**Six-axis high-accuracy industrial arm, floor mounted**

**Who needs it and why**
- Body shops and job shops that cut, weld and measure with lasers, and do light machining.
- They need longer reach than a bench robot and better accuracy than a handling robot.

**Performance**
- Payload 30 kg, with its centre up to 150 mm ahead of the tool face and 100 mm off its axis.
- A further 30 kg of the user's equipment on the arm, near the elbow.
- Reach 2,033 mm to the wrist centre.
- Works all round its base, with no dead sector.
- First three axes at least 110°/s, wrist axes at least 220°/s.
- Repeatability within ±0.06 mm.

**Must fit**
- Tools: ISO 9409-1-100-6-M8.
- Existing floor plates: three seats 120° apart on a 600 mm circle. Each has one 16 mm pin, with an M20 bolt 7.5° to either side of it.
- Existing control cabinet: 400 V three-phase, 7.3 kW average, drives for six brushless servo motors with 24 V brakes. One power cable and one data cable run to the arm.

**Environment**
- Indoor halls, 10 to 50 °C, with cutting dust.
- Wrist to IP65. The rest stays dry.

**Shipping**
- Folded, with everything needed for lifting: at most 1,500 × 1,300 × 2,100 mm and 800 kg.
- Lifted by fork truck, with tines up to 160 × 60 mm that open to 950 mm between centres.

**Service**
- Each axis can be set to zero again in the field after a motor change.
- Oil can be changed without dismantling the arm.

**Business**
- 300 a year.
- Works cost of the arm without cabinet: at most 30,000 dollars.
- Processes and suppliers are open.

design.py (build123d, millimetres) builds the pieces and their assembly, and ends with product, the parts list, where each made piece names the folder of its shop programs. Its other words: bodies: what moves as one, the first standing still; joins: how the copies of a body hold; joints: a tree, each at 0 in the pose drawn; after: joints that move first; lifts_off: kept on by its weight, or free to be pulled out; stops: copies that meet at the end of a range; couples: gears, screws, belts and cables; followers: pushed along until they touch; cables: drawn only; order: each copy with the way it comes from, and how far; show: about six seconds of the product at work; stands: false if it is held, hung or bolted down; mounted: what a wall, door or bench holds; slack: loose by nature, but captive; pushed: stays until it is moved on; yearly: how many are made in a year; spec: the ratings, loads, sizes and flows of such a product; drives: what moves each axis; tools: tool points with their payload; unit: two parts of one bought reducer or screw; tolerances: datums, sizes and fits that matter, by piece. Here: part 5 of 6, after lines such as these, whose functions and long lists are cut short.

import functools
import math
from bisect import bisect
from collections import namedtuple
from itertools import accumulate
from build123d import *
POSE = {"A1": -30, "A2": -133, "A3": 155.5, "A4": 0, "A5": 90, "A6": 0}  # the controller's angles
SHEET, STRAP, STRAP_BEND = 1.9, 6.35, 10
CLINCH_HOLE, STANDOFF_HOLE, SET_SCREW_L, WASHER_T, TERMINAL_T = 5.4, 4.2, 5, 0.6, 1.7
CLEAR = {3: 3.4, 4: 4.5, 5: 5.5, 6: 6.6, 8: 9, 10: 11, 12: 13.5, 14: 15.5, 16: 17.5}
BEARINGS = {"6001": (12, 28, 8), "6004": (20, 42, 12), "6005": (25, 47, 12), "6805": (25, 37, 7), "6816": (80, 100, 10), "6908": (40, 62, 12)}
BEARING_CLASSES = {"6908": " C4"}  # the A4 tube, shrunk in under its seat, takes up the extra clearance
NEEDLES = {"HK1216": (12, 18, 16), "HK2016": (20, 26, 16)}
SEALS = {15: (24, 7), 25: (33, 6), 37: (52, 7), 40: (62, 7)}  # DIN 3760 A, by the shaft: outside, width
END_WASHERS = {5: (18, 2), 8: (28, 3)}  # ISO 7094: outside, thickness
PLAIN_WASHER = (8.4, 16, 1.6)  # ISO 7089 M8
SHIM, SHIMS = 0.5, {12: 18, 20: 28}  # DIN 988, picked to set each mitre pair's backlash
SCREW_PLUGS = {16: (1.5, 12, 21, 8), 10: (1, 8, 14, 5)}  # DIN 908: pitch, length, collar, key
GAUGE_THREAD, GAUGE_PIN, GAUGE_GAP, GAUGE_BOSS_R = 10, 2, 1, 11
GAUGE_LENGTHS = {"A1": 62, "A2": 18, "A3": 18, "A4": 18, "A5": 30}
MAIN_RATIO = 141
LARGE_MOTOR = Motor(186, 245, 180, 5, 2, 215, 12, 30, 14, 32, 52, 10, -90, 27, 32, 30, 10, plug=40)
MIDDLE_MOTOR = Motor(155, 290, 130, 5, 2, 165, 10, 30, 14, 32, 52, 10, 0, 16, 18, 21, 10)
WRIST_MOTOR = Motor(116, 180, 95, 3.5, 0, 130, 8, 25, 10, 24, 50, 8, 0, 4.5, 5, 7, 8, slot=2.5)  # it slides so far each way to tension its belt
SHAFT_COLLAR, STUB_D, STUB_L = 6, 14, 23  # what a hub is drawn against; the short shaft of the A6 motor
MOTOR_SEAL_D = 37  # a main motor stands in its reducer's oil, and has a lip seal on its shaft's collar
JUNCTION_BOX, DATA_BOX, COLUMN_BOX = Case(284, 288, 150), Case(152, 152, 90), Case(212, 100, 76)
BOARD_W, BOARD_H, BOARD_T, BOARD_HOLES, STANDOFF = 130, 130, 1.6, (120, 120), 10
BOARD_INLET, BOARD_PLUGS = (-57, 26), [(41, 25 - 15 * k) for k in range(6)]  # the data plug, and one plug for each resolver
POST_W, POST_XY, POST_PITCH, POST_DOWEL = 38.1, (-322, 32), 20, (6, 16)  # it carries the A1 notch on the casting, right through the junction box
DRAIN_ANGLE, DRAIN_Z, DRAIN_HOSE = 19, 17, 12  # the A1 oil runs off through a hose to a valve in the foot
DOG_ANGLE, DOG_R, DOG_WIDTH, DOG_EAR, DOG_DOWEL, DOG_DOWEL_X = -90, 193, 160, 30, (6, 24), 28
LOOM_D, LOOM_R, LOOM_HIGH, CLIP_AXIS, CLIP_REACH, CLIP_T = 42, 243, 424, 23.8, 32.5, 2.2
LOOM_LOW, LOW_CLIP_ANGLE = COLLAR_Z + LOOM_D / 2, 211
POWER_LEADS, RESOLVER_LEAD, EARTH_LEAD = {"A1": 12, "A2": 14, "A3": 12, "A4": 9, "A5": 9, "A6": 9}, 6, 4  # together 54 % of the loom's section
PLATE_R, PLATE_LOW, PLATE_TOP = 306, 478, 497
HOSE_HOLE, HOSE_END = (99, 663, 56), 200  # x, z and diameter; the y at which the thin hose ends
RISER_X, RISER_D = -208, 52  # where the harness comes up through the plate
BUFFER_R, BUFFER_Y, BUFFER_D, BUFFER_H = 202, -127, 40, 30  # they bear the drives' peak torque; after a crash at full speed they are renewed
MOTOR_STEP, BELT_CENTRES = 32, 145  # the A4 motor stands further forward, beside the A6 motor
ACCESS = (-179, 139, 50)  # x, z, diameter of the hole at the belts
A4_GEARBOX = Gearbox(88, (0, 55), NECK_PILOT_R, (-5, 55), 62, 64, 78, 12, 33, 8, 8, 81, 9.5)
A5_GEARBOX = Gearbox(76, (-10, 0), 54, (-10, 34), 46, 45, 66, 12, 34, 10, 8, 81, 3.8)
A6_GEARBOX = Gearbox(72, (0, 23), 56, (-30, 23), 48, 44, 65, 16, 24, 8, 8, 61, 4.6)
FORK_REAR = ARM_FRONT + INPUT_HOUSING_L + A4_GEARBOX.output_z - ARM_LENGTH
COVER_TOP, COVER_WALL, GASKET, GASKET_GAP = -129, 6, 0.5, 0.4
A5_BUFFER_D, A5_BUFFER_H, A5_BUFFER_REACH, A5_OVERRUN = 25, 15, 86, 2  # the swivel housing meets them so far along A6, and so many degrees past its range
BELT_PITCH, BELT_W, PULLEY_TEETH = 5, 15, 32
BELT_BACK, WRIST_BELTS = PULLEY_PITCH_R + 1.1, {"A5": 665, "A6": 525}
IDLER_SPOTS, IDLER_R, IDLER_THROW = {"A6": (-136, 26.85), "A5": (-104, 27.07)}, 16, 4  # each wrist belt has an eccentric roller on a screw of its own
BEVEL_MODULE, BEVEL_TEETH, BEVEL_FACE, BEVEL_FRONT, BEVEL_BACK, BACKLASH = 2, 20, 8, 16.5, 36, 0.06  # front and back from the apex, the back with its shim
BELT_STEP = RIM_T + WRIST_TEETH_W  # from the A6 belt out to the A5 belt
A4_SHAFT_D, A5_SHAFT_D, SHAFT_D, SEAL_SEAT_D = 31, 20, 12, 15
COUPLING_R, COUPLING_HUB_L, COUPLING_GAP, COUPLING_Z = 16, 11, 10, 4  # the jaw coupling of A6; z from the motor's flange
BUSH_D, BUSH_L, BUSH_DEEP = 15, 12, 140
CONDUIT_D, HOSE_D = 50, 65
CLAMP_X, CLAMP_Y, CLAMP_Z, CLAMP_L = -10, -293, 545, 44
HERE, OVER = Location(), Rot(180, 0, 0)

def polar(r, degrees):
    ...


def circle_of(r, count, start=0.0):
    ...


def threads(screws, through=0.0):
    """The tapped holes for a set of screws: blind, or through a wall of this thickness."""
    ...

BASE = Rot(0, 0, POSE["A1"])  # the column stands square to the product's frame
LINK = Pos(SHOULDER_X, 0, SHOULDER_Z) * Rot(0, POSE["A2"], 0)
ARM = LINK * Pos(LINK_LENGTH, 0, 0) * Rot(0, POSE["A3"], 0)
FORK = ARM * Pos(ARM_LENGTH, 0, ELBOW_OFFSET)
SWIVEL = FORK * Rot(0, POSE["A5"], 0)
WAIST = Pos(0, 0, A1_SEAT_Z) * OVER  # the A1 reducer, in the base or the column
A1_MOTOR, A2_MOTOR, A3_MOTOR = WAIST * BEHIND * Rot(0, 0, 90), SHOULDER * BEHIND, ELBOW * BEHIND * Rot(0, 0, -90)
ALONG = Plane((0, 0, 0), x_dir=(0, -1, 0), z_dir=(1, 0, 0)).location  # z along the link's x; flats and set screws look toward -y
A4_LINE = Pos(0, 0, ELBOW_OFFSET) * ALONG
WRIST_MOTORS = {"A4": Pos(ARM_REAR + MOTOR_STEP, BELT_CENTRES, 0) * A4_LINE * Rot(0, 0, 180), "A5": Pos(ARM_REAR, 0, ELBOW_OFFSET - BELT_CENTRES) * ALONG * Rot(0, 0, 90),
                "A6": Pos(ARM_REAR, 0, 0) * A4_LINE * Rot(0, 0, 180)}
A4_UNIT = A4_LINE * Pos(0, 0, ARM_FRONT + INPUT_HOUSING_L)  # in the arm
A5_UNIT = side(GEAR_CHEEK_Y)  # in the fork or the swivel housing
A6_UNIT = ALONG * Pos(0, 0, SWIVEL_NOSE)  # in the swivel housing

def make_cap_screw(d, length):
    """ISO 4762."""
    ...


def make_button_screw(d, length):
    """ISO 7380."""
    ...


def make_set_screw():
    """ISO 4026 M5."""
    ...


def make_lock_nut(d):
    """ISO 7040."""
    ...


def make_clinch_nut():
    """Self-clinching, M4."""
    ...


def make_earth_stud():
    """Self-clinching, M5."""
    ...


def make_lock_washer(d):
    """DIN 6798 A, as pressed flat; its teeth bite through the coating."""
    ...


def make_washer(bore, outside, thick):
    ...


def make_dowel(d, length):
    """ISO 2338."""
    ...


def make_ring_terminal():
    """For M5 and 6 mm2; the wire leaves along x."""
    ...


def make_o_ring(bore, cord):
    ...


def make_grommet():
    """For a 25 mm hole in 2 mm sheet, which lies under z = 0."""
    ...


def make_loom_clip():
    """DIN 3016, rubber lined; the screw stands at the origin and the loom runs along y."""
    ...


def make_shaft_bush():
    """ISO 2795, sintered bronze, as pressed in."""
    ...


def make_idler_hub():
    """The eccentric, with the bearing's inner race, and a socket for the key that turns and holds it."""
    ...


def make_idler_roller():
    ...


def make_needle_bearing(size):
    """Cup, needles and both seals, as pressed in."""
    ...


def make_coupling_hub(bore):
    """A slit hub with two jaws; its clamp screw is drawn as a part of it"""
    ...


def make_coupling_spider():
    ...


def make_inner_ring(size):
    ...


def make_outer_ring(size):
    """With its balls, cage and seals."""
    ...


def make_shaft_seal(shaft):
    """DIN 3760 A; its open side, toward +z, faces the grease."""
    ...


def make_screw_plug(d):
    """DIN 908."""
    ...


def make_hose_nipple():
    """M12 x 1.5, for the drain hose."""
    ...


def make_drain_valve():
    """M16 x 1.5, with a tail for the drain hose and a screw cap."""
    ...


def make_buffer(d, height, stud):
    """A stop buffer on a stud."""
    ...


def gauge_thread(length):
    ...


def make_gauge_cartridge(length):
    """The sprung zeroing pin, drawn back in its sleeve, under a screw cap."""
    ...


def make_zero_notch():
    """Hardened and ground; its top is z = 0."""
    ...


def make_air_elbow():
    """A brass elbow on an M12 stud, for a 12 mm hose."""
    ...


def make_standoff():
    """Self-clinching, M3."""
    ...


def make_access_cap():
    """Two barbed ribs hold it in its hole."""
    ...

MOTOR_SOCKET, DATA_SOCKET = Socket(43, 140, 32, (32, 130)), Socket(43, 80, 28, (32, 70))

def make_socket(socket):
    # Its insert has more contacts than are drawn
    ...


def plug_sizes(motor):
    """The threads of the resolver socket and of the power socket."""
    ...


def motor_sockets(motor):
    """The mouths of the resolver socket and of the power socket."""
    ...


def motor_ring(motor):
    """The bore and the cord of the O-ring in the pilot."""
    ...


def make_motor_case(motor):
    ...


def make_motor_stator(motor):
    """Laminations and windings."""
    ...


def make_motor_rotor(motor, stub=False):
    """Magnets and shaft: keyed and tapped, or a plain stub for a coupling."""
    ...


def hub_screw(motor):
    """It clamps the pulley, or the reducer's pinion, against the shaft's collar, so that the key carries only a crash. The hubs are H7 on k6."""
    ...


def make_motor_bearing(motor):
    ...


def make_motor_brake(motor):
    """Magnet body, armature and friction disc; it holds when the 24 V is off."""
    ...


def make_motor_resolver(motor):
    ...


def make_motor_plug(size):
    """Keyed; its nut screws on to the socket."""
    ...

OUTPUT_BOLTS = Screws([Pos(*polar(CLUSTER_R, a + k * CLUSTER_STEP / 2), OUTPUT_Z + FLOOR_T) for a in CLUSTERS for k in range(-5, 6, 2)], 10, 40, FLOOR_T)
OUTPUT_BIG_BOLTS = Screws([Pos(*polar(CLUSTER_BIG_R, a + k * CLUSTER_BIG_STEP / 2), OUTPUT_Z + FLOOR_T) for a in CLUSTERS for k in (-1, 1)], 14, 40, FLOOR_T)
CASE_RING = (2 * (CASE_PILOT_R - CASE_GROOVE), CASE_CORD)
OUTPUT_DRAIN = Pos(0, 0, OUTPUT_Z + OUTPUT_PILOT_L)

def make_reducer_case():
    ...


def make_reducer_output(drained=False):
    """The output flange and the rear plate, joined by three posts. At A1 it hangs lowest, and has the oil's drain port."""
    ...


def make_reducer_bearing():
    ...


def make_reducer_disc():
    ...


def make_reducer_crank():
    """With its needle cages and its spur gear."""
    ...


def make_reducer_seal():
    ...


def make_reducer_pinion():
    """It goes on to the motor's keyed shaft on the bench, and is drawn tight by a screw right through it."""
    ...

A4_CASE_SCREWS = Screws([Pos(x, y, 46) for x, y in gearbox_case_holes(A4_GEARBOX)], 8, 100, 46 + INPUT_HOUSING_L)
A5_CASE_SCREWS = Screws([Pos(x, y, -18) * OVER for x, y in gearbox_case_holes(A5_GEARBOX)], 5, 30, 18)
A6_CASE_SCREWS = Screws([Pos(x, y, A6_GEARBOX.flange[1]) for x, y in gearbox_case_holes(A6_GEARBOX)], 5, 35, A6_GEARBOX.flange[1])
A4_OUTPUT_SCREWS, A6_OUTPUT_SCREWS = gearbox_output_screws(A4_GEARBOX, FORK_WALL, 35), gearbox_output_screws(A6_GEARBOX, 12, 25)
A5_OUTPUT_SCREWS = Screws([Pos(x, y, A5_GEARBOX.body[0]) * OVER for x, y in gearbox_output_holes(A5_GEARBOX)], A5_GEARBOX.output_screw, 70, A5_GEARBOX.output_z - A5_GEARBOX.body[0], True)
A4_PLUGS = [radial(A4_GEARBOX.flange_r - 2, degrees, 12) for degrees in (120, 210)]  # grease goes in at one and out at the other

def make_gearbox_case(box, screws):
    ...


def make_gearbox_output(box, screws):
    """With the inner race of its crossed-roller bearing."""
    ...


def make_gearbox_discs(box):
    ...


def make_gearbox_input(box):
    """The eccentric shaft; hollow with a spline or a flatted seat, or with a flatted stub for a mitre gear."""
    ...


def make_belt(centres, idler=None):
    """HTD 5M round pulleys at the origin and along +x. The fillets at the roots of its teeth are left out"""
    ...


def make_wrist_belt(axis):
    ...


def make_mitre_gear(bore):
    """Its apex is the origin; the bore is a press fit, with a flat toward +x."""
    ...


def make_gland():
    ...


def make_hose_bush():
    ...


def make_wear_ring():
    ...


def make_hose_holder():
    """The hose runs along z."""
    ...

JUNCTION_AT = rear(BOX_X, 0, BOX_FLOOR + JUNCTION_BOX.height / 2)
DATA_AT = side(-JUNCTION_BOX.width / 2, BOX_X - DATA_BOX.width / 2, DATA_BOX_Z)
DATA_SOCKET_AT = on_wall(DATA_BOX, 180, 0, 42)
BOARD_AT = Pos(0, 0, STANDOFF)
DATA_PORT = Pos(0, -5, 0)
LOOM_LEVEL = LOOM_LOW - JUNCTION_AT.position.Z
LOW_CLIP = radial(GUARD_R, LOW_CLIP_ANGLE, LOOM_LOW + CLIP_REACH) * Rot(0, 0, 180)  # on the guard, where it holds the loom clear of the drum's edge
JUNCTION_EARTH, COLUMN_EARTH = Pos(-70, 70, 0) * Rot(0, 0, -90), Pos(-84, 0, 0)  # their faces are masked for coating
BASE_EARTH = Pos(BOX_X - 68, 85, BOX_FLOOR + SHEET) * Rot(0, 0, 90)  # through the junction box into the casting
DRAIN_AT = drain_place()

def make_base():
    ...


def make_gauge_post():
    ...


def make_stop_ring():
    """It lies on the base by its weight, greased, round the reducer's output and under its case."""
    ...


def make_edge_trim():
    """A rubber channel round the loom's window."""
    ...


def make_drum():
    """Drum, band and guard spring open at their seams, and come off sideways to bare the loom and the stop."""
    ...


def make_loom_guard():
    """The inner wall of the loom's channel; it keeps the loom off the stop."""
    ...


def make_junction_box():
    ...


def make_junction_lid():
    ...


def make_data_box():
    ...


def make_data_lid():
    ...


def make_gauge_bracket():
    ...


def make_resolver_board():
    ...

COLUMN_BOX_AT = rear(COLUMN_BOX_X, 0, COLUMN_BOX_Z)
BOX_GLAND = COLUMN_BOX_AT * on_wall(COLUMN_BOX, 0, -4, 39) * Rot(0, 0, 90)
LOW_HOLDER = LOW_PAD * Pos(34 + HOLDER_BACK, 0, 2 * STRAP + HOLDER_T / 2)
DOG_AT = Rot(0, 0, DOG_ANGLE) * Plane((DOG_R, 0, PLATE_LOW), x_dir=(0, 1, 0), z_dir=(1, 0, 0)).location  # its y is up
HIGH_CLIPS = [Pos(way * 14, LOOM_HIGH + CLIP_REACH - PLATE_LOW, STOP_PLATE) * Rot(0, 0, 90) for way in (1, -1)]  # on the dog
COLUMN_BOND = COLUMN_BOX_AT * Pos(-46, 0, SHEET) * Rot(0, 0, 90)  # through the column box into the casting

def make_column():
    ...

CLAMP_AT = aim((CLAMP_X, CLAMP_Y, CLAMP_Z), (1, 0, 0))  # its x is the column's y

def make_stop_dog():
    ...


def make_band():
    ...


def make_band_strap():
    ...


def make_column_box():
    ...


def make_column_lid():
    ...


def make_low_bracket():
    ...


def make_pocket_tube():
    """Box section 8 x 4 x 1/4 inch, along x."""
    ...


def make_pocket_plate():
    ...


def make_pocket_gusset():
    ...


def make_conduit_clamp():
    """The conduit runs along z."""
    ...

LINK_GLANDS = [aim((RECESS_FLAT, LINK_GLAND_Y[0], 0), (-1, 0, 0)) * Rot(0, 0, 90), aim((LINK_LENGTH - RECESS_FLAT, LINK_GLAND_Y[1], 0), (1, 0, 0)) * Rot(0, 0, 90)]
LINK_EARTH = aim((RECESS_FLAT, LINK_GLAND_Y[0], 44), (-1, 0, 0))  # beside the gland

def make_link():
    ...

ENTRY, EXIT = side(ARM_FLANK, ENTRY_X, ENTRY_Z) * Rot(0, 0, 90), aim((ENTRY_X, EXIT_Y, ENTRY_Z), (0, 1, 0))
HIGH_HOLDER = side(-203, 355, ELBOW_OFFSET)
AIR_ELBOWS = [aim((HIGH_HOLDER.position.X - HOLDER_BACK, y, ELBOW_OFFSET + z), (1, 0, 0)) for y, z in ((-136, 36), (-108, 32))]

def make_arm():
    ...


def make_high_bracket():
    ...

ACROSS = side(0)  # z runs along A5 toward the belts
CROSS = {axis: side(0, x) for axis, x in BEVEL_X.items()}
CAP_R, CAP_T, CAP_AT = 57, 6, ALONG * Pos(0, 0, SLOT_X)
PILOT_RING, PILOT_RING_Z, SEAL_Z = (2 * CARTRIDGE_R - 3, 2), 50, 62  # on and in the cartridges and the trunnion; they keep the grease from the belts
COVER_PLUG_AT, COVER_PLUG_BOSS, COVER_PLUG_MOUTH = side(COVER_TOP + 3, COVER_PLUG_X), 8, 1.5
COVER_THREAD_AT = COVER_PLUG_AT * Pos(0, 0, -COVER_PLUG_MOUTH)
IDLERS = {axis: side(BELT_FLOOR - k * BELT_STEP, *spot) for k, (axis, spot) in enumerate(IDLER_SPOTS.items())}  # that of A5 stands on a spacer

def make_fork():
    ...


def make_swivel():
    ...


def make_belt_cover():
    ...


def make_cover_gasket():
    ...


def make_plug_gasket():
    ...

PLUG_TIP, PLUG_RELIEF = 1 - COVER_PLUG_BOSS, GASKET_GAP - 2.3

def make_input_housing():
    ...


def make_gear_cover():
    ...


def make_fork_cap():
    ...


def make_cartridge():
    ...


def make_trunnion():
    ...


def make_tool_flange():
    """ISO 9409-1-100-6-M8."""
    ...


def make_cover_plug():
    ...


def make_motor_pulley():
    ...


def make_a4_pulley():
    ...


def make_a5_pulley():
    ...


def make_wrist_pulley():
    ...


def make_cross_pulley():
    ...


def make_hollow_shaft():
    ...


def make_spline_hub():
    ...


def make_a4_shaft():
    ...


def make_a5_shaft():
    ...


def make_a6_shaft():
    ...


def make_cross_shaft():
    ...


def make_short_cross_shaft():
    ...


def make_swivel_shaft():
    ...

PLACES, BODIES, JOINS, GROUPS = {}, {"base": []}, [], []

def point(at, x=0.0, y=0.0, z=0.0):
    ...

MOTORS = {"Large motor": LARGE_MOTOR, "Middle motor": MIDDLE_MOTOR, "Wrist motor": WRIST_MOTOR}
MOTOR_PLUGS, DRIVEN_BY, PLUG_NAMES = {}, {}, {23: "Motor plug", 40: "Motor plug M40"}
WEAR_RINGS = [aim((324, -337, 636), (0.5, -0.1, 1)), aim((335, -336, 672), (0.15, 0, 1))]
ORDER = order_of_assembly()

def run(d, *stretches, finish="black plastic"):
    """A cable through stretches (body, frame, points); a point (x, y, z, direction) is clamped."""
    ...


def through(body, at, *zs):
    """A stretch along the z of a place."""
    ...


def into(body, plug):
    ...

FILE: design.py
def harness():
    # The conduits and the tool hose are corrugated, and drawn smooth
    # The tool hose is empty, and ends at its two holders
    hole_x, hole_z, _ = HOSE_HOLE
    junction, data = BASE * JUNCTION_AT, BASE * DATA_AT
    riser = lambda x=0, y=0: ("column", HERE, [(RISER_X + x, y, PLATE_TOP, (0, 0, 1))])
    clipped = lambda body, at, way=1: (body, at, [(-CLIP_REACH, way * y, CLIP_AXIS, (0, way, 0)) for y in (-7, 7)])
    in_drum = lambda body, frame, *spots: (body, frame, [(*polar(LOOM_R, degrees), z) for degrees, z in spots])
    half = (LOOM_HIGH - LOOM_LOW) / 2
    in_bend = lambda start, *turns: [(start + math.degrees(ahead / LOOM_R), LOOM_LOW + half - below) for below, ahead in (polar(half, turn) for turn in turns)]
    terminal = lambda body, at, under=0.0, way=-1: (body, at, [(10.5, 0, under + WASHER_T + 2.75, (way, 0, 0))])
    earth = lambda *stretches: run(EARTH_LEAD, *stretches, finish="#9ab52a plastic")
    sleeve_end, stud, box_stud = (-20, LOOM_LEVEL, 33), terminal("base", junction * JUNCTION_EARTH, SHEET), terminal("column", COLUMN_BOX_AT * COLUMN_EARTH, SHEET)
    # In the drum the loom is a rolling loop, in a sleeve that carries itself: its bend goes half as far round as A1. The sleeve ends in the riser, and the leads go on singly.
    cables = [run(LOOM_D, ("base", junction, [sleeve_end]), in_drum("base", BASE, (LOW_CLIP_ANGLE - 12, LOOM_LOW)), clipped("base", BASE * LOW_CLIP, -1),
                  in_drum("base", BASE, *((degrees, LOOM_LOW) for degrees in range(225, 390, 20)), *in_bend(25, 30, 60, 90)),
                  in_drum("column", HERE, *in_bend(-5, 120, 150), *((degrees, LOOM_HIGH) for degrees in (-5, -25, -45, -65))), *(clipped("column", DOG_AT * at) for at in HIGH_CLIPS),
                  in_drum("column", HERE, (-115, LOOM_HIGH - 4), (-135, LOOM_HIGH - 14)), ("column", HERE, [(-214, -92, LOOM_HIGH - 12), (-212, -28, LOOM_HIGH + 16)]), riser()),
              run(30, ("base", junction, [(-70, 10, JUNCTION_BOX.depth, (0, 0, -1)), (-75, -15, 87), (-59, -50, 52), sleeve_end])),
              *(run(POWER_LEADS[axis], riser(x, y), ("column", COLUMN_BOX_AT, [(-y, -x, 20, (0, 0, 1))])) for axis, (x, y) in zip(("A2", "A3", "A4", "A5", "A6"), circle_of(13, 5))),
              earth(("base", junction, [(-70, 34, JUNCTION_BOX.depth, (0, 0, -1)), (-80, 10, 60), (-74, 24, 10)]), stud),
              earth(terminal("base", BASE * BASE_EARTH, way=1), ("base", junction, [(-117, -125, 62), (-104, -60, 36), (-76, 36, 12)]), stud),
              earth(riser(), ("column", COLUMN_BOX_AT, [(0, 0, 8, (0, 0, 1)), (-22, -8, 28)]), box_stud),
              earth(terminal("column", COLUMN_BOND, way=1), ("column", COLUMN_BOX_AT, [(-37, 32, 18), (-28, 25, 38), (-30, 1, 38), (-52, -6, 12)]), box_stud),
              earth(("link", LINK * LINK_GLANDS[0], [(0, 0, 26, (0, 0, 1))]), ("link", LINK, [(67, -308, 12), (87, -288, 35), (98, -291, 42)]), terminal("link", LINK * LINK_EARTH)),
              run(3 * RESOLVER_LEAD, ("base", junction, [sleeve_end, (9, -58, 44), (45, -15, 58), (89, 20, 71)]), through("base", data * DATA_PORT, -10, STANDOFF + 12)),
              run(5, ("base", data * BOARD_AT, [(*BOARD_INLET, BOARD_T + 4, (0, 0, 1)), (-54, 14, 30)]), ("base", data * DATA_SOCKET_AT, [(0, 0, 0, (0, 0, 1))])),
              *(run(RESOLVER_LEAD, through("base", data * DATA_PORT, STANDOFF + 12), ("base", data * BOARD_AT, [(x / 2, (y + DATA_PORT.position.Y) / 2, 32), (x, y, BOARD_T + 4, (0, 0, -1))])) for x, y in BOARD_PLUGS),
              run(DRAIN_HOSE, through("base", BASE * WAIST * OUTPUT_DRAIN, 6, 40), ("base", BASE, [(-16, 30, 170), (-70, 92, 44)]), through("base", BASE * DRAIN_AT, -125, -12), finish="black rubber"),
              run(CONDUIT_D, through("column", BOX_GLAND, -4, 26), ("column", HERE, [(-236, -196, 544), (-150, -268, 544)]), through("column", CLAMP_AT, -CLAMP_L / 2 - 24, CLAMP_L / 2)),
              run(CONDUIT_D, through("column", CLAMP_AT, CLAMP_L / 2),
                  ("column", HERE, [(110, -292, 532), (205, -300, 534), (284, -332, 578)]), *(through(f"wear ring {k + 1}", at, -14, 14) for k, at in enumerate(WEAR_RINGS)), ("link", HERE, [(340, -332, 740), (330, -324, 806)]),
                  through("link", LINK * LINK_GLANDS[0], 26, -40), ("link", LINK, [(420, -285, 0)]), through("link", LINK * LINK_GLANDS[1], -40, 26),
                  ("link", LINK, [(812, -308, -30), (822, -326, -88), (798, -322, -140), (735, -326, -182)]), ("arm", ARM, [(228, -274, 104), (246, -205, 84)]),
                  through("arm", ARM * ENTRY, 40, -10), through("arm", ARM * EXIT, -10, 26)),
              run(36, through("column", CLAMP_AT, CLAMP_L / 2), ("column", HERE, [(80, -271, 549), (120, -246, 594), (112, -199, 652), (hole_x, -150, hole_z, (0, 1, 0)), (hole_x + 40, 0, hole_z), (hole_x, HOSE_END, hole_z, (0, 1, 0))])),
              run(HOSE_D, through("column", LOW_HOLDER, 30, -30),
                  ("column", HERE, [(400, -20, 540), (420, -100, 510), (430, -165, 450), (434, -224, 374), (419, -305, 304), (387, -424, 307), (344, -526, 389), (305, -566, 490), (272, -570, 600), (239, -548, 718)]),
                  ("arm", HERE, [(182, -486, 858), (141, -448, 963), (120, -452, 1077), (122, -452, 1173), (136, -434, 1275), (150, -383, 1353), (158, -322, 1402)]), through("arm", ARM * HIGH_HOLDER, 30, -30), finish="#3a3531 plastic"),
              run(12, ("arm", ARM * AIR_ELBOWS[0], [(0, 26, 12, (0, 1, 0))]), ("arm", ARM, [(306, -128, 244), (330, -122, 260), (378, -146, 248), (404, -160, 214), (398, -156, 176), (364, -172, 152, (-1, -1, 0))])),
              run(12, ("arm", ARM * AIR_ELBOWS[1], [(0, 26, 12, (0, 1, 0))]), ("arm", ARM, [(316, -110, 226), (344, -122, 224), (362, -140, 196), (358, -160, 164, (0, -1, -1))]))]
    to_a2 = ([(140, 235, 780), (200, 205, 930)], [(121, 253, 699), (173, 217, 801), (234, 164, 906)])
    to_a3 = ([(218, 147, 66), (160, 147, 32), (129, 157, 22)], [(222, 148, 77, (-7, 6, -6)), (192, 152, 51, (-7, -4, -6)), (174, 121, 35, (-1, -8, -1)), (155, 91, 19, (-7, -4, -6)), (126, 94, -6, (-7, 6, -6))])
    for k, leads in enumerate((dict.fromkeys(POWER_LEADS, RESOLVER_LEAD), POWER_LEADS)):
        cables += [run(leads["A1"], riser(16, 20 * k - 10), ("column", HERE, [(-184, 20 * k - 10, 590)]), into("column", MOTOR_PLUGS["A1"][k])),
                   run(leads["A2"], ("column", HERE, [(hole_x + 14 * k - 7, HOSE_END, hole_z, (0, 1, 0)), *to_a2[k]]), into("column", MOTOR_PLUGS["A2"][k])),
                   run(leads["A3"], ("arm", ARM * EXIT, [(-10, 7 - 14 * k, 26, (0, 0, 1))]), ("arm", ARM, to_a3[k]), into("arm", MOTOR_PLUGS["A3"][k]))]
        for n, (axis, points) in enumerate({"A4": [(170, 140, 110), (20, 142, 140), (-100, 196, 175), (-170, 200, 232)], "A6": [(170, 122, 126), (20, 122, 176), (-110, 160, 226), (-212, 96, 240)],
                                            "A5": [(190, 128, 10), (110, 100, -100), (-30, 92, -132), (-170, 100, -60)]}.items()):
            cables.append(run(leads[axis], ("arm", ARM * EXIT, [(10 * n - 6, 14 * k - 7, 26, (0, 0, 1))]), ("arm", ARM, [(x, y + 13 * k, z) for x, y, z in points]), into("arm", MOTOR_PLUGS[axis][k])))
    return cables


# ================================================================ the product
IRON, CAST_ALLOY, ALLOY, ACETAL = "ductile iron", "aluminium A356", "aluminium 6061-T6", "acetal (POM)"
STEEL, TOUGH, STRONG, WEAR, MILD, PLATE = "steel C45", "alloy steel 42CrMo4", "structural steel S355", "wear steel 450 HB", "mild steel S235", "steel DC01"
ORANGE, BLACK, GREY, SLATE, MOTOR_BLACK, PLASTIC, BRIGHT = "#e8701c paint", "#121212 paint", "#8c8e8a paint", "#4a4844 paint", "#2b2c2c paint", "#1e1e1e plastic", "bright steel"


def made(folder, material, finish, *threaded):
    return {"folder": folder, "material": material, "finish": finish, **({"threads": list(threaded)} if threaded else {})}


def bought(name, material, finish, grams, *threaded):
    return {"bought": name, "material": material, "finish": finish, "grams": round(grams, 1), **({"threads": list(threaded)} if threaded else {})}


def thread(male, d, pitch, at, deep):
    return {"male": male, "d": d, "pitch": pitch, "from": point(at), "to": point(at, z=-deep)}


def tapped_for(*sets):
    return [thread(False, hole.thread, hole.pitch, hole.at, hole.tapped) for screws in sets for hole in threads(screws)]


PLUG_PITCH = {23: 1, 40: 1.5}


def bought_pieces():
    pieces = {name: {"bought": f"{'ISO4762' if name.startswith('Cap') else 'ISO7380'} {screw.split()[-1]}", "finish": SCREW_FINISH.get(screw, "blackened steel")}
              for name in PLACES if " screw M" in name for screw in name.split(",")[:1]}
    for name in (name for name in PLACES if name.startswith("Bearing")):
        size = name.split()[1]
        bore, outside, width = BEARINGS[size]
        grams = (outside**2 - bore**2) * width * (0.0013 if "inner" in name else 0.003)
        pieces[name] = {"bought": f"BEARING {size}"} if bore <= 25 else bought(f"ball bearing {size}-2RS{BEARING_CLASSES.get(size, '')}, {bore} x {outside} x {width}", "bearing steel 100Cr6", BRIGHT, grams)
    unit = f"two-stage cycloidal reducer {MAIN_RATIO}:1, 3300 N m rated, 7800 N m peak, under 1 arcminute"
    holes = {"output": tapped_for(OUTPUT_BOLTS, OUTPUT_BIG_BOLTS)}
    for part, grams in {"case": 17000, "output": 15500, "bearing": 2000, "disc": 3400, "crank": 1300, "seal": 180, "pinion": 1100}.items():
        pieces[f"Reducer {part}"] = bought(unit, "rubber NBR" if part == "seal" else "case-hardening steel 16MnCr5", {"case": ORANGE, "seal": "black rubber"}.get(part, BRIGHT), grams, *holes.get(part, ()))
    pieces["Drained reducer output"] = {**pieces["Reducer output"], "threads": [*holes["output"], thread(False, 12, 1.5, OUTPUT_DRAIN, 14)]}
    for name, motor in MOTORS.items():
        unit = f"AC servo motor 400 V, {motor.torque} N m, 3600 rpm, flange {motor.side}, with 24 V holding brake {motor.brake} N m and resolver" + ", oil-tight shaft" * bool(motor.cord)
        holes = {"case": [thread(True, size, PLUG_PITCH[size], mouth, 10) for size, mouth in zip(plug_sizes(motor), motor_sockets(motor))], "rotor": tapped_for(hub_screw(motor))}
        for part, share, material, finish in (("case", 0.25, "aluminium A380", MOTOR_BLACK), ("stator", 0.38, "steel", "copper"), ("rotor", 0.25, "steel", BRIGHT), ("stub rotor", 0.25, "steel", BRIGHT),
                                              ("bearing", motor.shaft / 200 / motor.kg, "bearing steel 100Cr6", BRIGHT), ("brake", 0.09, "steel", "blackened steel"), ("resolver", motor.shaft / 160 / motor.kg, "steel", "brass"),
                                              ("seal", 0.016 / motor.kg, "rubber NBR", "black rubber")):
            if f"{name} {part}" in PLACES:
                pieces[f"{name} {part}"] = bought(unit, material, finish, 1000 * motor.kg * share, *holes.get(part, ()))
    for axis, box, holes in (("A4", A4_GEARBOX, {"output": tapped_for(A4_OUTPUT_SCREWS), "case": [thread(False, 10, 1, at, 10) for at in A4_PLUGS]}), ("A5", A5_GEARBOX, {}),
                             ("A6", A6_GEARBOX, {"output": tapped_for(A6_OUTPUT_SCREWS)})):
        unit = f"cycloidal reducer {box.ratio}:1 with crossed-roller bearing, flange {2 * box.flange_r}, {300 if box.ratio > 70 else 220} N m rated"
        for part, share in (("case", 0.46), ("output", 0.36), ("discs", 0.12), ("input", 0.06)):
            pieces[f"{axis} reducer {part}"] = bought(unit, "case-hardening steel 16MnCr5", ORANGE if part == "case" else BRIGHT, 1000 * box.kg * share, *holes.get(part, ()))
    for name in (name for name in PLACES if name.startswith("O-ring")):
        pieces[name] = {"bought": f"ORING {name.split()[1]}", "material": "rubber NBR"}
    unit = f"eccentric tension roller {2 * IDLER_R} x {BELT_STEP}, throw {IDLER_THROW}, sealed ball bearing"
    pieces.update({f"Idler {part}": bought(unit, "bearing steel 100Cr6", BRIGHT, grams) for part, grams in (("hub", 40), ("roller", 44))})
    for name, length in (("Tail belt", 2 * BELT_CENTRES + BELT_PITCH * PULLEY_TEETH), *((f"{axis} wrist belt", length) for axis, length in WRIST_BELTS.items())):
        belt = f"timing belt round-tooth 5 mm, {BELT_W} wide, endless, {length} long, {length // BELT_PITCH} teeth, high-power grade, 535 N working pull"
        pieces[name] = {**bought(belt, "rubber CR", "black rubber", length * BELT_W * 0.004), "flexible": True}
    for bore, outside in SHIMS.items():
        pieces[f"Mitre gear {bore}"] = bought(f"mitre gear, module {BEVEL_MODULE}, {BEVEL_TEETH} teeth, case-hardened and lapped, bore {bore} N6 with flat", "case-hardening steel 16MnCr5", BRIGHT, 86)
        pieces[f"Shim {bore}"] = bought(f"shim ring {bore} x {outside} x {SHIM}, steel, DIN 988", "spring steel", BRIGHT, (outside**2 - bore**2) * SHIM * 0.0062)
    for size, (bore, outside, width) in NEEDLES.items():
        pieces[f"Needle bearing {size}"] = bought(f"sealed drawn cup needle bearing {size}-2RS, {bore} x {outside} x {width}", "bearing steel 100Cr6", BRIGHT, bore + 1)
    for name, shaft in (("Shaft seal", 40), ("Shaft seal 25", 25), ("Shaft seal 15", 15)):
        outside, width = SEALS[shaft]
        pieces[name] = bought(f"rotary shaft seal {shaft} x {outside} x {width}, type A, nbr", "rubber NBR", "black rubber", (outside**2 - shaft**2) * width * 0.0017)
    for name, d, grams in (("Oil plug", 16, 22), ("Grease plug", 10, 7)):
        pitch, length, _, key = SCREW_PLUGS[d]
        pieces[name] = bought(f"screw plug DIN908 M{d}x{pitch}, steel, hexagon socket {key}, with sealing ring", MILD, "zinc steel", grams, thread(True, d, pitch, HERE, length))
    for name, d in (("Lock washer M4", 4), ("Lock washer", 5), ("Lock washer M6", 6)):
        pieces[name] = bought(f"serrated lock washer DIN6798 A, M{d}", "spring steel", "zinc steel", d * d / 150)
    for d, (outside, thick) in END_WASHERS.items():
        pieces[f"End washer M{d}"] = bought(f"extra large washer ISO7094 M{d}, {outside} x {thick}", MILD, "zinc steel", outside**2 * thick * 0.0056)
    for length in set(GAUGE_LENGTHS.values()):
        pieces[f"Gauge cartridge {length}"] = bought(f"zeroing gauge cartridge M{GAUGE_THREAD}x1, {length} long, with sprung pin and cap", "stainless steel 304", "stainless steel", 14 + length / 2,
                                                     thread(True, GAUGE_THREAD, 1, HERE, gauge_thread(length)))
    for (size, name), amps, grams in zip(PLUG_NAMES.items(), (30, 70), (90, 260)):
        pieces[name] = bought(f"M{size} servo plug, keyed, 630 V {amps} A", "zinc", MOTOR_BLACK, grams, thread(False, size, PLUG_PITCH[size], HERE, 10))
    for name, bore in (("Coupling motor hub", STUB_D), ("Coupling shaft hub", SHAFT_D)):
        pieces[name] = bought(f"clamp hub of a backlash-free jaw coupling, {2 * COUPLING_R} across, bore {bore}", "aluminium 7075-T6", "aluminium", 22)
    return {**pieces, "Set screw, thread lock": {"bought": f"ISO4026 M5x{SET_SCREW_L}"}, "Standoff": {"bought": f"STANDOFF M3x{STANDOFF}"}, "Clinch nut": {"bought": "CLINCH M4"}, "Earth stud": {"bought": "STUD M5x12"},
            "Earth screw": {"bought": "ISO4762 M5x12", "finish": "zinc steel"}, "Washer M8": {"bought": "ISO7089 M8"}, "Dowel 6x16": {"bought": "ISO2338 6x16"}, "Dowel 6x24": {"bought": "ISO2338 6x24"},
            "Idler spacer": bought(f"steel spacer sleeve M6, 16 x {BELT_STEP}", MILD, "zinc steel", 23),
            "Coupling spider": bought("spider of a backlash-free jaw coupling, 64 Shore D, 16 N m rated, 32 N m peak", "TPU", "#3c8a4a plastic", 4),
            "Lock nut M5": {"bought": "ISO7040 M5"}, "Lock nut M6": {"bought": "ISO7040 M6"},
            "Ring terminal": bought("bare ring terminal 6 mm2, M5", "copper, tinned", "tin", 2.5),
            "Loom clip": bought(f"P-clip {LOOM_D} mm, band 15 wide, rubber-lined steel, M6, DIN 3016", "zinc steel", "zinc steel", 24),
            "Grommet": {**bought("rubber grommet for a 25 mm hole, 25 x 19, 2 mm panel", "rubber", "black rubber", 3), "flexible": True},
            "Edge trim": {**bought("rubber edge trim for 2 mm sheet, cut to length", "rubber EPDM", "black rubber", 14), "flexible": True},
            "Plug gasket": bought(f"flat gasket ring 30.5 x 42 x {GASKET}", "rubber NBR", "black rubber", 0.4),
            "Shaft bush": bought(f"sintered bronze bush {SHAFT_D} x {BUSH_D} x {BUSH_L}", "sintered bronze", "bronze", 5),
            "Motor socket": bought("heavy-duty panel socket size 24, 690 V, 70 A and 16 A contacts, with locking levers", "aluminium A380", "#a9abab paint", 520),
            "Data socket": bought("heavy-duty panel socket size 6, 50 V 10 A, with locking levers", "aluminium A380", "#a9abab paint", 240),
            "Buffer": bought(f"polyurethane stop buffer {BUFFER_D} x {BUFFER_H}, 95 Shore A, stud M8", "TPU", "black rubber", 70, thread(True, 8, 1.25, HERE, 16)),
            "A5 buffer": bought(f"polyurethane stop buffer {A5_BUFFER_D} x {A5_BUFFER_H}, 95 Shore A, stud M6", "TPU", "black rubber", 16, thread(True, 6, 1, HERE, 12)),
            "Hose nipple": bought("hose nipple M12x1.5, hose 8, with sealing ring and ear clip", "brass C360", "brass", 24, thread(True, 12, 1.5, HERE, 10)),
            "Drain valve": bought("oil drain valve M16x1.5 with cap, tail for hose 8", "brass C360", "brass", 60, thread(True, 16, 1.5, HERE, 12)),
            "Air elbow": bought("push-in elbow fitting M12, hose 12", "brass C360", "brass", 70, thread(True, 12, 1.75, HERE, 6)),
            "Access cap": bought(f"rubber blanking cap for a {ACCESS[2]} mm hole", "rubber EPDM", "black rubber", 11)}


SCREW_FINISH = {**dict.fromkeys(("Cap screw M10x40", "Cap screw M14x40", "Cap screw M5x35", "Cap screw M5x30"), ORANGE),
                **dict.fromkeys(("Cap screw M16x35", "Button screw M6x12", "Button screw M4x8"), "zinc steel")}
PITCH_AXIS = Rot(-90, 0, 0)
AXES = {"A1": ("base", "column", OVER), "A2": ("column", "link", LINK * PITCH_AXIS), "A3": ("link", "arm", ARM * PITCH_AXIS), "A4": ("arm", "fork", ARM * A4_UNIT * Pos(0, 0, 40)),
        "A5": ("fork", "swivel", FORK * PITCH_AXIS), "A6": ("swivel", "flange", SWIVEL * A6_UNIT)}
SPINDLES = {"A1 rotor": ("column", A1_MOTOR), "A2 rotor": ("column", A2_MOTOR), "A3 rotor": ("arm", ARM * A3_MOTOR), "A4 rotor": ("arm", ARM * WRIST_MOTORS["A4"]), "A5 rotor": ("arm", ARM * WRIST_MOTORS["A5"]),
            "A4 shaft": ("arm", ARM * A4_LINE), "A5 shaft": ("fork", FORK * ALONG * Pos(0, 0, FORK_REAR)), "A6 shaft": ("fork", FORK * CAP_AT), "A5 cross shaft": ("fork", FORK * CROSS["A5"] * Pos(0, 0, 60)),
            "A6 cross shaft": ("fork", FORK * CROSS["A6"] * Pos(0, 0, 60)), "swivel shaft": ("fork", FORK * A5_UNIT), "hollow shaft": ("swivel", SWIVEL * ACROSS * Pos(0, 0, 60)), "A6 input": ("swivel", SWIVEL * A6_UNIT),
            **{f"{axis} idler": ("fork", FORK * at * Pos(0, 0, BELT_STEP / 2)) for axis, at in IDLERS.items()}}
GEARING = {"A1": (MIDDLE_MOTOR, MAIN_RATIO), "A2": (LARGE_MOTOR, MAIN_RATIO), "A3": (MIDDLE_MOTOR, MAIN_RATIO), "A4": (WRIST_MOTOR, A4_GEARBOX.ratio), "A5": (WRIST_MOTOR, A5_GEARBOX.ratio), "A6": (WRIST_MOTOR, A6_GEARBOX.ratio)}
EFFICIENCY, OVERLOAD = 0.8, 2.3


def on_body(name, body):
    return next(copy for copy in BODIES[body] if copy.startswith(name))


def belted(follows, drive, wheels, belt):
    return {"follows": follows, "drive": drive, "between": [on_body(wheels[0], follows), on_body(wheels[1], drive)], "belt": belt}


def mitred(follows, drive, ratio):
    return {"follows": follows, "drive": drive, "ratio": ratio, "between": [on_body("Mitre gear", follows), on_body("Mitre gear", drive)]}


def pose(**angles):
    """Joint values from the controller's angles."""
    return {axis: angle - POSE[axis] for axis, angle in angles.items()}


if __name__ == "__main__":
    assembly = Compound(children=[
        *[at * make_base() for at in PLACES["Base frame"]],  # Base frame
        *[at * make_column() for at in PLACES["Rotating column"]],  # Rotating column
        *[at * make_link() for at in PLACES["Link arm"]],  # Link arm
        *[at * make_arm() for at in PLACES["Arm housing"]],  # Arm housing
        *[at * make_fork() for at in PLACES["Wrist fork"]],  # Wrist fork
        *[at * make_swivel() for at in PLACES["Swivel housing"]],  # Swivel housing
        *[at * make_belt_cover() for at in PLACES["Belt cover"]],  # Belt cover
        *[at * make_drum() for at in PLACES["Drum cover"]],  # Drum cover
        *[at * make_loom_guard() for at in PLACES["Loom guard"]],  # Loom guard
        *[at * make_band() for at in PLACES["Band"]],  # Band
        *[at * make_band_strap() for at in PLACES["Band strap"]],  # Band strap
        *[at * make_junction_box() for at in PLACES["Junction box"]],  # Junction box
        *[at * make_junction_lid() for at in PLACES["Junction box lid"]],  # Junction box lid
        *[at * make_data_box() for at in PLACES["Data box"]],  # Data box
        *[at * make_data_lid() for at in PLACES["Data box lid"]],  # Data box lid
        *[at * make_column_box() for at in PLACES["Column box"]],  # Column box
        *[at * make_column_lid() for at in PLACES["Column box lid"]],  # Column box lid
        *[at * make_gauge_bracket() for at in PLACES["Gauge bracket"]],  # Gauge bracket
        *[at * make_gauge_post() for at in PLACES["Gauge post"]],  # Gauge post
        *[at * make_zero_notch() for at in PLACES["Zero notch"]],  # Zero notch
        *[at * make_low_bracket() for at in PLACES["Lower hose bracket"]],  # Lower hose bracket
        *[at * make_high_bracket() for at in PLACES["Upper hose bracket"]],  # Upper hose bracket
        *[at * make_pocket_tube() for at in PLACES["Pocket tube"]],  # Pocket tube
        *[at * make_pocket_plate() for at in PLACES["Pocket plate"]],  # Pocket plate
        *[at * make_pocket_gusset() for at in PLACES["Pocket gusset"]],  # Pocket gusset
        *[at * make_stop_ring() for at in PLACES["Stop ring"]],  # Stop ring
        *[at * make_stop_dog() for at in PLACES["Stop dog"]],  # Stop dog
        *[at * make_resolver_board() for at in PLACES["Resolver board"]],  # Resolver board
        *[at * make_hose_holder() for at in PLACES["Hose holder"]],  # Hose holder
        *[at * make_hose_bush() for at in PLACES["Hose bush"]],  # Hose bush
        *[at * make_gland() for at in PLACES["Conduit gland"]],  # Conduit gland
        *[at * make_conduit_clamp() for at in PLACES["Conduit clamp"]],  # Conduit clamp
        *[at * make_wear_ring() for at in PLACES["Wear ring"]],  # Wear ring
        *[at * make_input_housing() for at in PLACES["Input housing"]],  # Input housing
        *[at * make_gear_cover() for at in PLACES["Gear cover"]],  # Gear cover
        *[at * make_fork_cap() for at in PLACES["Fork cap"]],  # Fork cap
        *[at * make_cover_plug() for at in PLACES["Cover plug"]],  # Cover plug
        *[at * make_cover_gasket() for at in PLACES["Cover gasket"]],  # Cover gasket
        *[at * make_cartridge() for at in PLACES["Bevel cartridge"]],  # Bevel cartridge
        *[at * make_trunnion() for at in PLACES["Trunnion"]],  # Trunnion
        *[at * make_tool_flange() for at in PLACES["Tool flange"]],  # Tool flange
        *[at * make_motor_pulley() for at in PLACES["Motor pulley"]],  # Motor pulley
        *[at * make_a4_pulley() for at in PLACES["A4 pulley"]],  # A4 pulley
        *[at * make_a5_pulley() for at in PLACES["A5 pulley"]],  # A5 pulley
        *[at * make_wrist_pulley() for at in PLACES["Wrist pulley"]],  # Wrist pulley
        *[at * make_cross_pulley() for at in PLACES["Cross pulley"]],  # Cross pulley
        *[at * make_hollow_shaft() for at in PLACES["Hollow shaft"]],  # Hollow shaft
        *[at * make_spline_hub() for at in PLACES["Spline hub"]],  # Spline hub
        *[at * make_a4_shaft() for at in PLACES["A4 shaft"]],  # A4 shaft
        *[at * make_a5_shaft() for at in PLACES["A5 shaft"]],  # A5 shaft
        *[at * make_a6_shaft() for at in PLACES["A6 shaft"]],  # A6 shaft
        *[at * make_cross_shaft() for at in PLACES["Cross shaft"]],  # Cross shaft
        *[at * make_short_cross_shaft() for at in PLACES["Short cross shaft"]],  # Short cross shaft
        *[at * make_swivel_shaft() for at in PLACES["Swivel shaft"]],  # Swivel shaft
        *[at * make_reducer_case() for at in PLACES["Reducer case"]],  # Reducer case

        *[at * make_reducer_output() for at in PLACES["Reducer output"]],  # Reducer output
        *[at * make_reducer_output(True) for at in PLACES["Drained reducer output"]],  # Drained reducer output
        *[at * make_reducer_bearing() for at in PLACES["Reducer bearing"]],  # Reducer bearing
        *[at * make_reducer_disc() for at in PLACES["Reducer disc"]],  # Reducer disc
        *[at * make_reducer_crank() for at in PLACES["Reducer crank"]],  # Reducer crank
        *[at * make_reducer_seal() for at in PLACES["Reducer seal"]],  # Reducer seal
        *[at * make_reducer_pinion() for at in PLACES["Reducer pinion"]],  # Reducer pinion
        *[at * make_motor_case(LARGE_MOTOR) for at in PLACES["Large motor case"]],  # Large motor case
        *[at * make_motor_stator(LARGE_MOTOR) for at in PLACES["Large motor stator"]],  # Large motor stator
        *[at * make_motor_rotor(LARGE_MOTOR) for at in PLACES["Large motor rotor"]],  # Large motor rotor
        *[at * make_motor_bearing(LARGE_MOTOR) for at in PLACES["Large motor bearing"]],  # Large motor bearing
        *[at * make_motor_brake(LARGE_MOTOR) for at in PLACES["Large motor brake"]],  # Large motor brake
        *[at * make_motor_resolver(LARGE_MOTOR) for at in PLACES["Large motor resolver"]],  # Large motor resolver
        *[at * make_shaft_seal(MOTOR_SEAL_D) for at in PLACES["Large motor seal"]],  # Large motor seal
        *[at * make_motor_case(MIDDLE_MOTOR) for at in PLACES["Middle motor case"]],  # Middle motor case
        *[at * make_motor_stator(MIDDLE_MOTOR) for at in PLACES["Middle motor stator"]],  # Middle motor stator
        *[at * make_motor_rotor(MIDDLE_MOTOR) for at in PLACES["Middle motor rotor"]],  # Middle motor rotor
        *[at * make_motor_bearing(MIDDLE_MOTOR) for at in PLACES["Middle motor bearing"]],  # Middle motor bearing
        *[at * make_motor_brake(MIDDLE_MOTOR) for at in PLACES["Middle motor brake"]],  # Middle motor brake
        *[at * make_motor_resolver(MIDDLE_MOTOR) for at in PLACES["Middle motor resolver"]],  # Middle motor resolver
        *[at * make_shaft_seal(MOTOR_SEAL_D) for at in PLACES["Middle motor seal"]],  # Middle motor seal
        *[at * make_motor_case(WRIST_MOTOR) for at in PLACES["Wrist motor case"]],  # Wrist motor case
        *[at * make_motor_stator(WRIST_MOTOR) for at in PLACES["Wrist motor stator"]],  # Wrist motor stator
        *[at * make_motor_rotor(WRIST_MOTOR) for at in PLACES["Wrist motor rotor"]],  # Wrist motor rotor
        *[at * make_motor_rotor(WRIST_MOTOR, True) for at in PLACES["Wrist motor stub rotor"]],  # Wrist motor stub rotor
        *[at * make_motor_bearing(WRIST_MOTOR) for at in PLACES["Wrist motor bearing"]],  # Wrist motor bearing
        *[at * make_motor_brake(WRIST_MOTOR) for at in PLACES["Wrist motor brake"]],  # Wrist motor brake
        *[at * make_motor_resolver(WRIST_MOTOR) for at in PLACES["Wrist motor resolver"]],  # Wrist motor resolver
        *[at * make_gearbox_case(A4_GEARBOX, A4_CASE_SCREWS) for at in PLACES["A4 reducer case"]],  # A4 reducer case
        *[at * make_gearbox_output(A4_GEARBOX, A4_OUTPUT_SCREWS) for at in PLACES["A4 reducer output"]],  # A4 reducer output
        *[at * make_gearbox_discs(A4_GEARBOX) for at in PLACES["A4 reducer discs"]],  # A4 reducer discs
        *[at * make_gearbox_input(A4_GEARBOX) for at in PLACES["A4 reducer input"]],  # A4 reducer input
        *[at * make_gearbox_case(A5_GEARBOX, A5_CASE_SCREWS) for at in PLACES["A5 reducer case"]],  # A5 reducer case
        *[at * make_gearbox_output(A5_GEARBOX, A5_OUTPUT_SCREWS) for at in PLACES["A5 reducer output"]],  # A5 reducer output
        *[at * make_gearbox_discs(A5_GEARBOX) for at in PLACES["A5 reducer discs"]],  # A5 reducer discs
        *[at * make_gearbox_input(A5_GEARBOX) for at in PLACES["A5 reducer input"]],  # A5 reducer input
        *[at * make_gearbox_case(A6_GEARBOX, A6_CASE_SCREWS) for at in PLACES["A6 reducer case"]],  # A6 reducer case
        *[at * make_gearbox_output(A6_GEARBOX, A6_OUTPUT_SCREWS) for at in PLACES["A6 reducer output"]],  # A6 reducer output
        *[at * make_gearbox_discs(A6_GEARBOX) for at in PLACES["A6 reducer discs"]],  # A6 reducer discs
        *[at * make_gearbox_input(A6_GEARBOX) for at in PLACES["A6 reducer input"]],  # A6 reducer input
        *[at * make_belt(BELT_CENTRES) for at in PLACES["Tail belt"]],  # Tail belt
        *[at * make_wrist_belt("A5") for at in PLACES["A5 wrist belt"]],  # A5 wrist belt
        *[at * make_wrist_belt("A6") for at in PLACES["A6 wrist belt"]],  # A6 wrist belt
        *[at * make_mitre_gear(SHAFT_D) for at in PLACES["Mitre gear 12"]],  # Mitre gear 12
        *[at * make_mitre_gear(A5_SHAFT_D) for at in PLACES["Mitre gear 20"]],  # Mitre gear 20
        *[at * make_washer(SHAFT_D + 0.1, SHIMS[SHAFT_D], SHIM) for at in PLACES["Shim 12"]],  # Shim 12
        *[at * make_washer(A5_SHAFT_D + 0.1, SHIMS[A5_SHAFT_D], SHIM) for at in PLACES["Shim 20"]],  # Shim 20
        *[at * make_coupling_hub(STUB_D) for at in PLACES["Coupling motor hub"]],  # Coupling motor hub
        *[at * make_coupling_hub(SHAFT_D) for at in PLACES["Coupling shaft hub"]],  # Coupling shaft hub
        *[at * make_coupling_spider() for at in PLACES["Coupling spider"]],  # Coupling spider
        *[at * make_motor_plug(23) for at in PLACES["Motor plug"]],  # Motor plug
        *[at * make_motor_plug(40) for at in PLACES["Motor plug M40"]],  # Motor plug M40
        *[at * make_socket(MOTOR_SOCKET) for at in PLACES["Motor socket"]],  # Motor socket
        *[at * make_socket(DATA_SOCKET) for at in PLACES["Data socket"]],  # Data socket
        *[at * make_shaft_seal(40) for at in PLACES["Shaft seal"]],  # Shaft seal
        *[at * make_shaft_seal(25) for at in PLACES["Shaft seal 25"]],  # Shaft seal 25
        *[at * make_shaft_seal(15) for at in PLACES["Shaft seal 15"]],  # Shaft seal 15
        *[at * make_screw_plug(16) for at in PLACES["Oil plug"]],  # Oil plug
        *[at * make_screw_plug(10) for at in PLACES["Grease plug"]],  # Grease plug
        *[at * make_hose_nipple() for at in PLACES["Hose nipple"]],  # Hose nipple
        *[at * make_drain_valve() for at in PLACES["Drain valve"]],  # Drain valve
        *[at * make_buffer(BUFFER_D, BUFFER_H, 8) for at in PLACES["Buffer"]],  # Buffer
        *[at * make_buffer(A5_BUFFER_D, A5_BUFFER_H, 6) for at in PLACES["A5 buffer"]],  # A5 buffer
        *[at * make_gauge_cartridge(18) for at in PLACES["Gauge cartridge 18"]],  # Gauge cartridge 18
        *[at * make_gauge_cartridge(30) for at in PLACES["Gauge cartridge 30"]],  # Gauge cartridge 30
        *[at * make_gauge_cartridge(62) for at in PLACES["Gauge cartridge 62"]],  # Gauge cartridge 62
        *[at * make_air_elbow() for at in PLACES["Air elbow"]],  # Air elbow
        *[at * make_access_cap() for at in PLACES["Access cap"]],  # Access cap
        *[at * make_standoff() for at in PLACES["Standoff"]],  # Standoff
        *[at * make_set_screw() for at in PLACES["Set screw, thread lock"]],  # Set screw, thread lock
        *[at * make_clinch_nut() for at in PLACES["Clinch nut"]],  # Clinch nut
        *[at * make_earth_stud() for at in PLACES["Earth stud"]],  # Earth stud
        *[at * make_lock_nut(5) for at in PLACES["Lock nut M5"]],  # Lock nut M5
        *[at * make_lock_nut(6) for at in PLACES["Lock nut M6"]],  # Lock nut M6
        *[at * make_lock_washer(5) for at in PLACES["Lock washer"]],  # Lock washer
        *[at * make_lock_washer(4) for at in PLACES["Lock washer M4"]],  # Lock washer M4
        *[at * make_lock_washer(6) for at in PLACES["Lock washer M6"]],  # Lock washer M6
        *[at * make_washer(*PLAIN_WASHER) for at in PLACES["Washer M8"]],  # Washer M8
        *[at * make_washer(CLEAR[5], *END_WASHERS[5]) for at in PLACES["End washer M5"]],  # End washer M5
        *[at * make_washer(CLEAR[8], *END_WASHERS[8]) for at in PLACES["End washer M8"]],  # End washer M8
        *[at * make_dowel(*POST_DOWEL) for at in PLACES["Dowel 6x16"]],  # Dowel 6x16
        *[at * make_dowel(*DOG_DOWEL) for at in PLACES["Dowel 6x24"]],  # Dowel 6x24
        *[at * make_cap_screw(5, 12) for at in PLACES["Earth screw"]],  # Earth screw
        *[at * make_ring_terminal() for at in PLACES["Ring terminal"]],  # Ring terminal
        *[at * make_loom_clip() for at in PLACES["Loom clip"]],  # Loom clip
        *[at * make_grommet() for at in PLACES["Grommet"]],  # Grommet
        *[at * make_edge_trim() for at in PLACES["Edge trim"]],  # Edge trim
        *[at * make_plug_gasket() for at in PLACES["Plug gasket"]],  # Plug gasket
        *[at * make_shaft_bush() for at in PLACES["Shaft bush"]],  # Shaft bush
        *[at * make_idler_hub() for at in PLACES["Idler hub"]],  # Idler hub
        *[at * make_idler_roller() for at in PLACES["Idler roller"]],  # Idler roller
        *[at * make_washer(6.3, 16, BELT_STEP) for at in PLACES["Idler spacer"]],  # Idler spacer
        *[at * make_o_ring(*CASE_RING) for at in PLACES["O-ring 255x3"]],  # O-ring 255x3
        *[at * make_o_ring(*motor_ring(LARGE_MOTOR)) for at in PLACES["O-ring 177x2"]],  # O-ring 177x2
        *[at * make_o_ring(*motor_ring(MIDDLE_MOTOR)) for at in PLACES["O-ring 127x2"]],  # O-ring 127x2
        *[at * make_o_ring(*PILOT_RING) for at in PLACES["O-ring 42x2"]],  # O-ring 42x2
        *[at * make_needle_bearing("HK1216") for at in PLACES["Needle bearing HK1216"]],  # Needle bearing HK1216
        *[at * make_needle_bearing("HK2016") for at in PLACES["Needle bearing HK2016"]],  # Needle bearing HK2016
        *[at * make_inner_ring("6001") for at in PLACES["Bearing 6001 inner ring"]],  # Bearing 6001 inner ring
        *[at * make_outer_ring("6001") for at in PLACES["Bearing 6001 outer ring"]],  # Bearing 6001 outer ring
        *[at * make_inner_ring("6004") for at in PLACES["Bearing 6004 inner ring"]],  # Bearing 6004 inner ring
        *[at * make_outer_ring("6004") for at in PLACES["Bearing 6004 outer ring"]],  # Bearing 6004 outer ring
        *[at * make_inner_ring("6005") for at in PLACES["Bearing 6005 inner ring"]],  # Bearing 6005 inner ring
        *[at * make_outer_ring("6005") for at in PLACES["Bearing 6005 outer ring"]],  # Bearing 6005 outer ring
        *[at * make_inner_ring("6805") for at in PLACES["Bearing 6805 inner ring"]],  # Bearing 6805 inner ring
        *[at * make_outer_ring("6805") for at in PLACES["Bearing 6805 outer ring"]],  # Bearing 6805 outer ring
        *[at * make_inner_ring("6816") for at in PLACES["Bearing 6816 inner ring"]],  # Bearing 6816 inner ring
        *[at * make_outer_ring("6816") for at in PLACES["Bearing 6816 outer ring"]],  # Bearing 6816 outer ring
        *[at * make_inner_ring("6908") for at in PLACES["Bearing 6908 inner ring"]],  # Bearing 6908 inner ring
        *[at * make_outer_ring("6908") for at in PLACES["Bearing 6908 outer ring"]],  # Bearing 6908 outer ring
        *[at * make_button_screw(4, 8) for at in PLACES["Button screw M4x8, thread lock"]],  # Button screw M4x8, thread lock
        *[at * make_button_screw(6, 12) for at in PLACES["Button screw M6x12, thread lock"]],  # Button screw M6x12, thread lock
        *[at * make_button_screw(6, 30) for at in PLACES["Button screw M6x30, thread lock"]],  # Button screw M6x30, thread lock
        *[at * make_button_screw(6, 50) for at in PLACES["Button screw M6x50, thread lock"]],  # Button screw M6x50, thread lock
        *[at * make_cap_screw(3, 8) for at in PLACES["Cap screw M3x8, thread lock"]],  # Cap screw M3x8, thread lock
        *[at * make_cap_screw(4, 10) for at in PLACES["Cap screw M4x10, thread lock"]],  # Cap screw M4x10, thread lock
        *[at * make_cap_screw(4, 16) for at in PLACES["Cap screw M4x16, thread lock"]],  # Cap screw M4x16, thread lock
        *[at * make_cap_screw(5, 16) for at in PLACES["Cap screw M5x16"]],  # Cap screw M5x16
        *[at * make_cap_screw(5, 16) for at in PLACES["Cap screw M5x16, thread lock"]],  # Cap screw M5x16, thread lock
        *[at * make_cap_screw(5, 20) for at in PLACES["Cap screw M5x20, thread lock"]],  # Cap screw M5x20, thread lock
        *[at * make_cap_screw(5, 25) for at in PLACES["Cap screw M5x25"]],  # Cap screw M5x25
        *[at * make_cap_screw(5, 30) for at in PLACES["Cap screw M5x30"]],  # Cap screw M5x30
        *[at * make_cap_screw(5, 35) for at in PLACES["Cap screw M5x35"]],  # Cap screw M5x35
        *[at * make_cap_screw(6, 40) for at in PLACES["Cap screw M6x40"]],  # Cap screw M6x40
        *[at * make_cap_screw(8, 16) for at in PLACES["Cap screw M8x16, thread lock"]],  # Cap screw M8x16, thread lock
        *[at * make_cap_screw(8, 20) for at in PLACES["Cap screw M8x20, thread lock"]],  # Cap screw M8x20, thread lock
        *[at * make_cap_screw(8, 25) for at in PLACES["Cap screw M8x25, thread lock"]],  # Cap screw M8x25, thread lock
        *[at * make_cap_screw(8, 35) for at in PLACES["Cap screw M8x35, thread lock"]],  # Cap screw M8x35, thread lock
        *[at * make_cap_screw(8, 70) for at in PLACES["Cap screw M8x70, thread lock"]],  # Cap screw M8x70, thread lock
        *[at * make_cap_screw(8, 100) for at in PLACES["Cap screw M8x100"]],  # Cap screw M8x100
        *[at * make_cap_screw(10, 30) for at in PLACES["Cap screw M10x30, thread lock"]],  # Cap screw M10x30, thread lock
        *[at * make_cap_screw(10, 40) for at in PLACES["Cap screw M10x40"]],  # Cap screw M10x40
        *[at * make_cap_screw(10, 45) for at in PLACES["Cap screw M10x45"]],  # Cap screw M10x45
        *[at * make_cap_screw(10, 140) for at in PLACES["Cap screw M10x140, thread lock"]],  # Cap screw M10x140, thread lock
        *[at * make_cap_screw(12, 30) for at in PLACES["Cap screw M12x30, thread lock"]],  # Cap screw M12x30, thread lock
        *[at * make_cap_screw(14, 40) for at in PLACES["Cap screw M14x40"]],  # Cap screw M14x40
        *[at * make_cap_screw(16, 35) for at in PLACES["Cap screw M16x35, thread lock"]],  # Cap screw M16x35, thread lock
    ])

product = {
    "name": "Six-axis high-accuracy industrial arm, 30 kg",
    "yearly": 300,
    "pieces": {
        "Base frame": made("base_frame", IRON, ORANGE),
        "Rotating column": made("rotating_column", IRON, ORANGE),
        "Link arm": made("link_arm", CAST_ALLOY, ORANGE),
        "Arm housing": made("arm_housing", CAST_ALLOY, ORANGE),
        "Wrist fork": made("wrist_fork", CAST_ALLOY, ORANGE),
        "Swivel housing": made("swivel_housing", CAST_ALLOY, ORANGE),
        "Belt cover": made("belt_cover", CAST_ALLOY, ORANGE, thread(False, 30, 1.5, COVER_THREAD_AT, COVER_PLUG_BOSS - COVER_PLUG_MOUTH)),
        "Drum cover": made("drum_cover", STRONG, BLACK),
        "Loom guard": made("loom_guard", STRONG, BLACK),
        "Band": made("band", STRONG, BLACK),
        "Band strap": made("band_strap", STRONG, BLACK),
        "Junction box": made("junction_box", PLATE, BLACK),
        "Junction box lid": made("junction_box_lid", PLATE, BLACK),
        "Data box": made("data_box", PLATE, BLACK),
        "Data box lid": made("data_box_lid", PLATE, BLACK),
        "Column box": made("column_box", PLATE, GREY),
        "Column box lid": made("column_box_lid", PLATE, GREY),
        "Gauge bracket": made("gauge_bracket", MILD, BLACK),
        "Gauge post": made("gauge_post", MILD, BLACK),
        "Zero notch": made("zero_notch", STEEL, BRIGHT),
        "Lower hose bracket": made("lower_hose_bracket", MILD, BLACK),
        "Upper hose bracket": made("upper_hose_bracket", MILD, SLATE),
        "Pocket tube": made("pocket_tube", MILD, SLATE),
        "Pocket plate": made("pocket_plate", MILD, SLATE),
        "Pocket gusset": made("pocket_gusset", MILD, SLATE),
        "Stop ring": made("stop_ring", WEAR, "blackened steel"),
        "Stop dog": made("stop_dog", STRONG, "zinc steel"),
        "Resolver board": made("resolver_board", "FR4", "green plastic"),
        "Hose holder": made("hose_holder", ACETAL, PLASTIC),
        "Hose bush": made("hose_bush", ACETAL, PLASTIC),
        "Conduit gland": made("conduit_gland", ACETAL, PLASTIC),
        "Conduit clamp": made("conduit_clamp", ALLOY, BLACK),
        "Wear ring": made("wear_ring", ACETAL, "dark grey plastic"),
        "Input housing": made("input_housing", ALLOY, ORANGE),
        "Gear cover": made("gear_cover", ALLOY, ORANGE),
        "Fork cap": made("fork_cap", ALLOY, ORANGE),
        "Cover plug": made("cover_plug", ALLOY, ORANGE, thread(True, 30, 1.5, Pos(0, 0, PLUG_RELIEF), PLUG_RELIEF - PLUG_TIP)),
        "Cover gasket": made("cover_gasket", "rubber NBR", "black rubber"),
        "Bevel cartridge": made("bevel_cartridge", STEEL, BRIGHT),
        "Trunnion": made("trunnion", STEEL, BRIGHT),
        "Tool flange": made("tool_flange", TOUGH, "blackened steel"),
        "Motor pulley": made("motor_pulley", STEEL, BRIGHT),
        "A4 pulley": made("a4_pulley", STEEL, BRIGHT),
        "A5 pulley": made("a5_pulley", STEEL, BRIGHT),
        "Wrist pulley": made("wrist_pulley", STEEL, BRIGHT),
        "Cross pulley": made("cross_pulley", STEEL, BRIGHT),
        "Hollow shaft": made("hollow_shaft", STEEL, BRIGHT),
        "Spline hub": made("spline_hub", TOUGH, BRIGHT),
        "A4 shaft": made("a4_shaft", STEEL, BRIGHT),
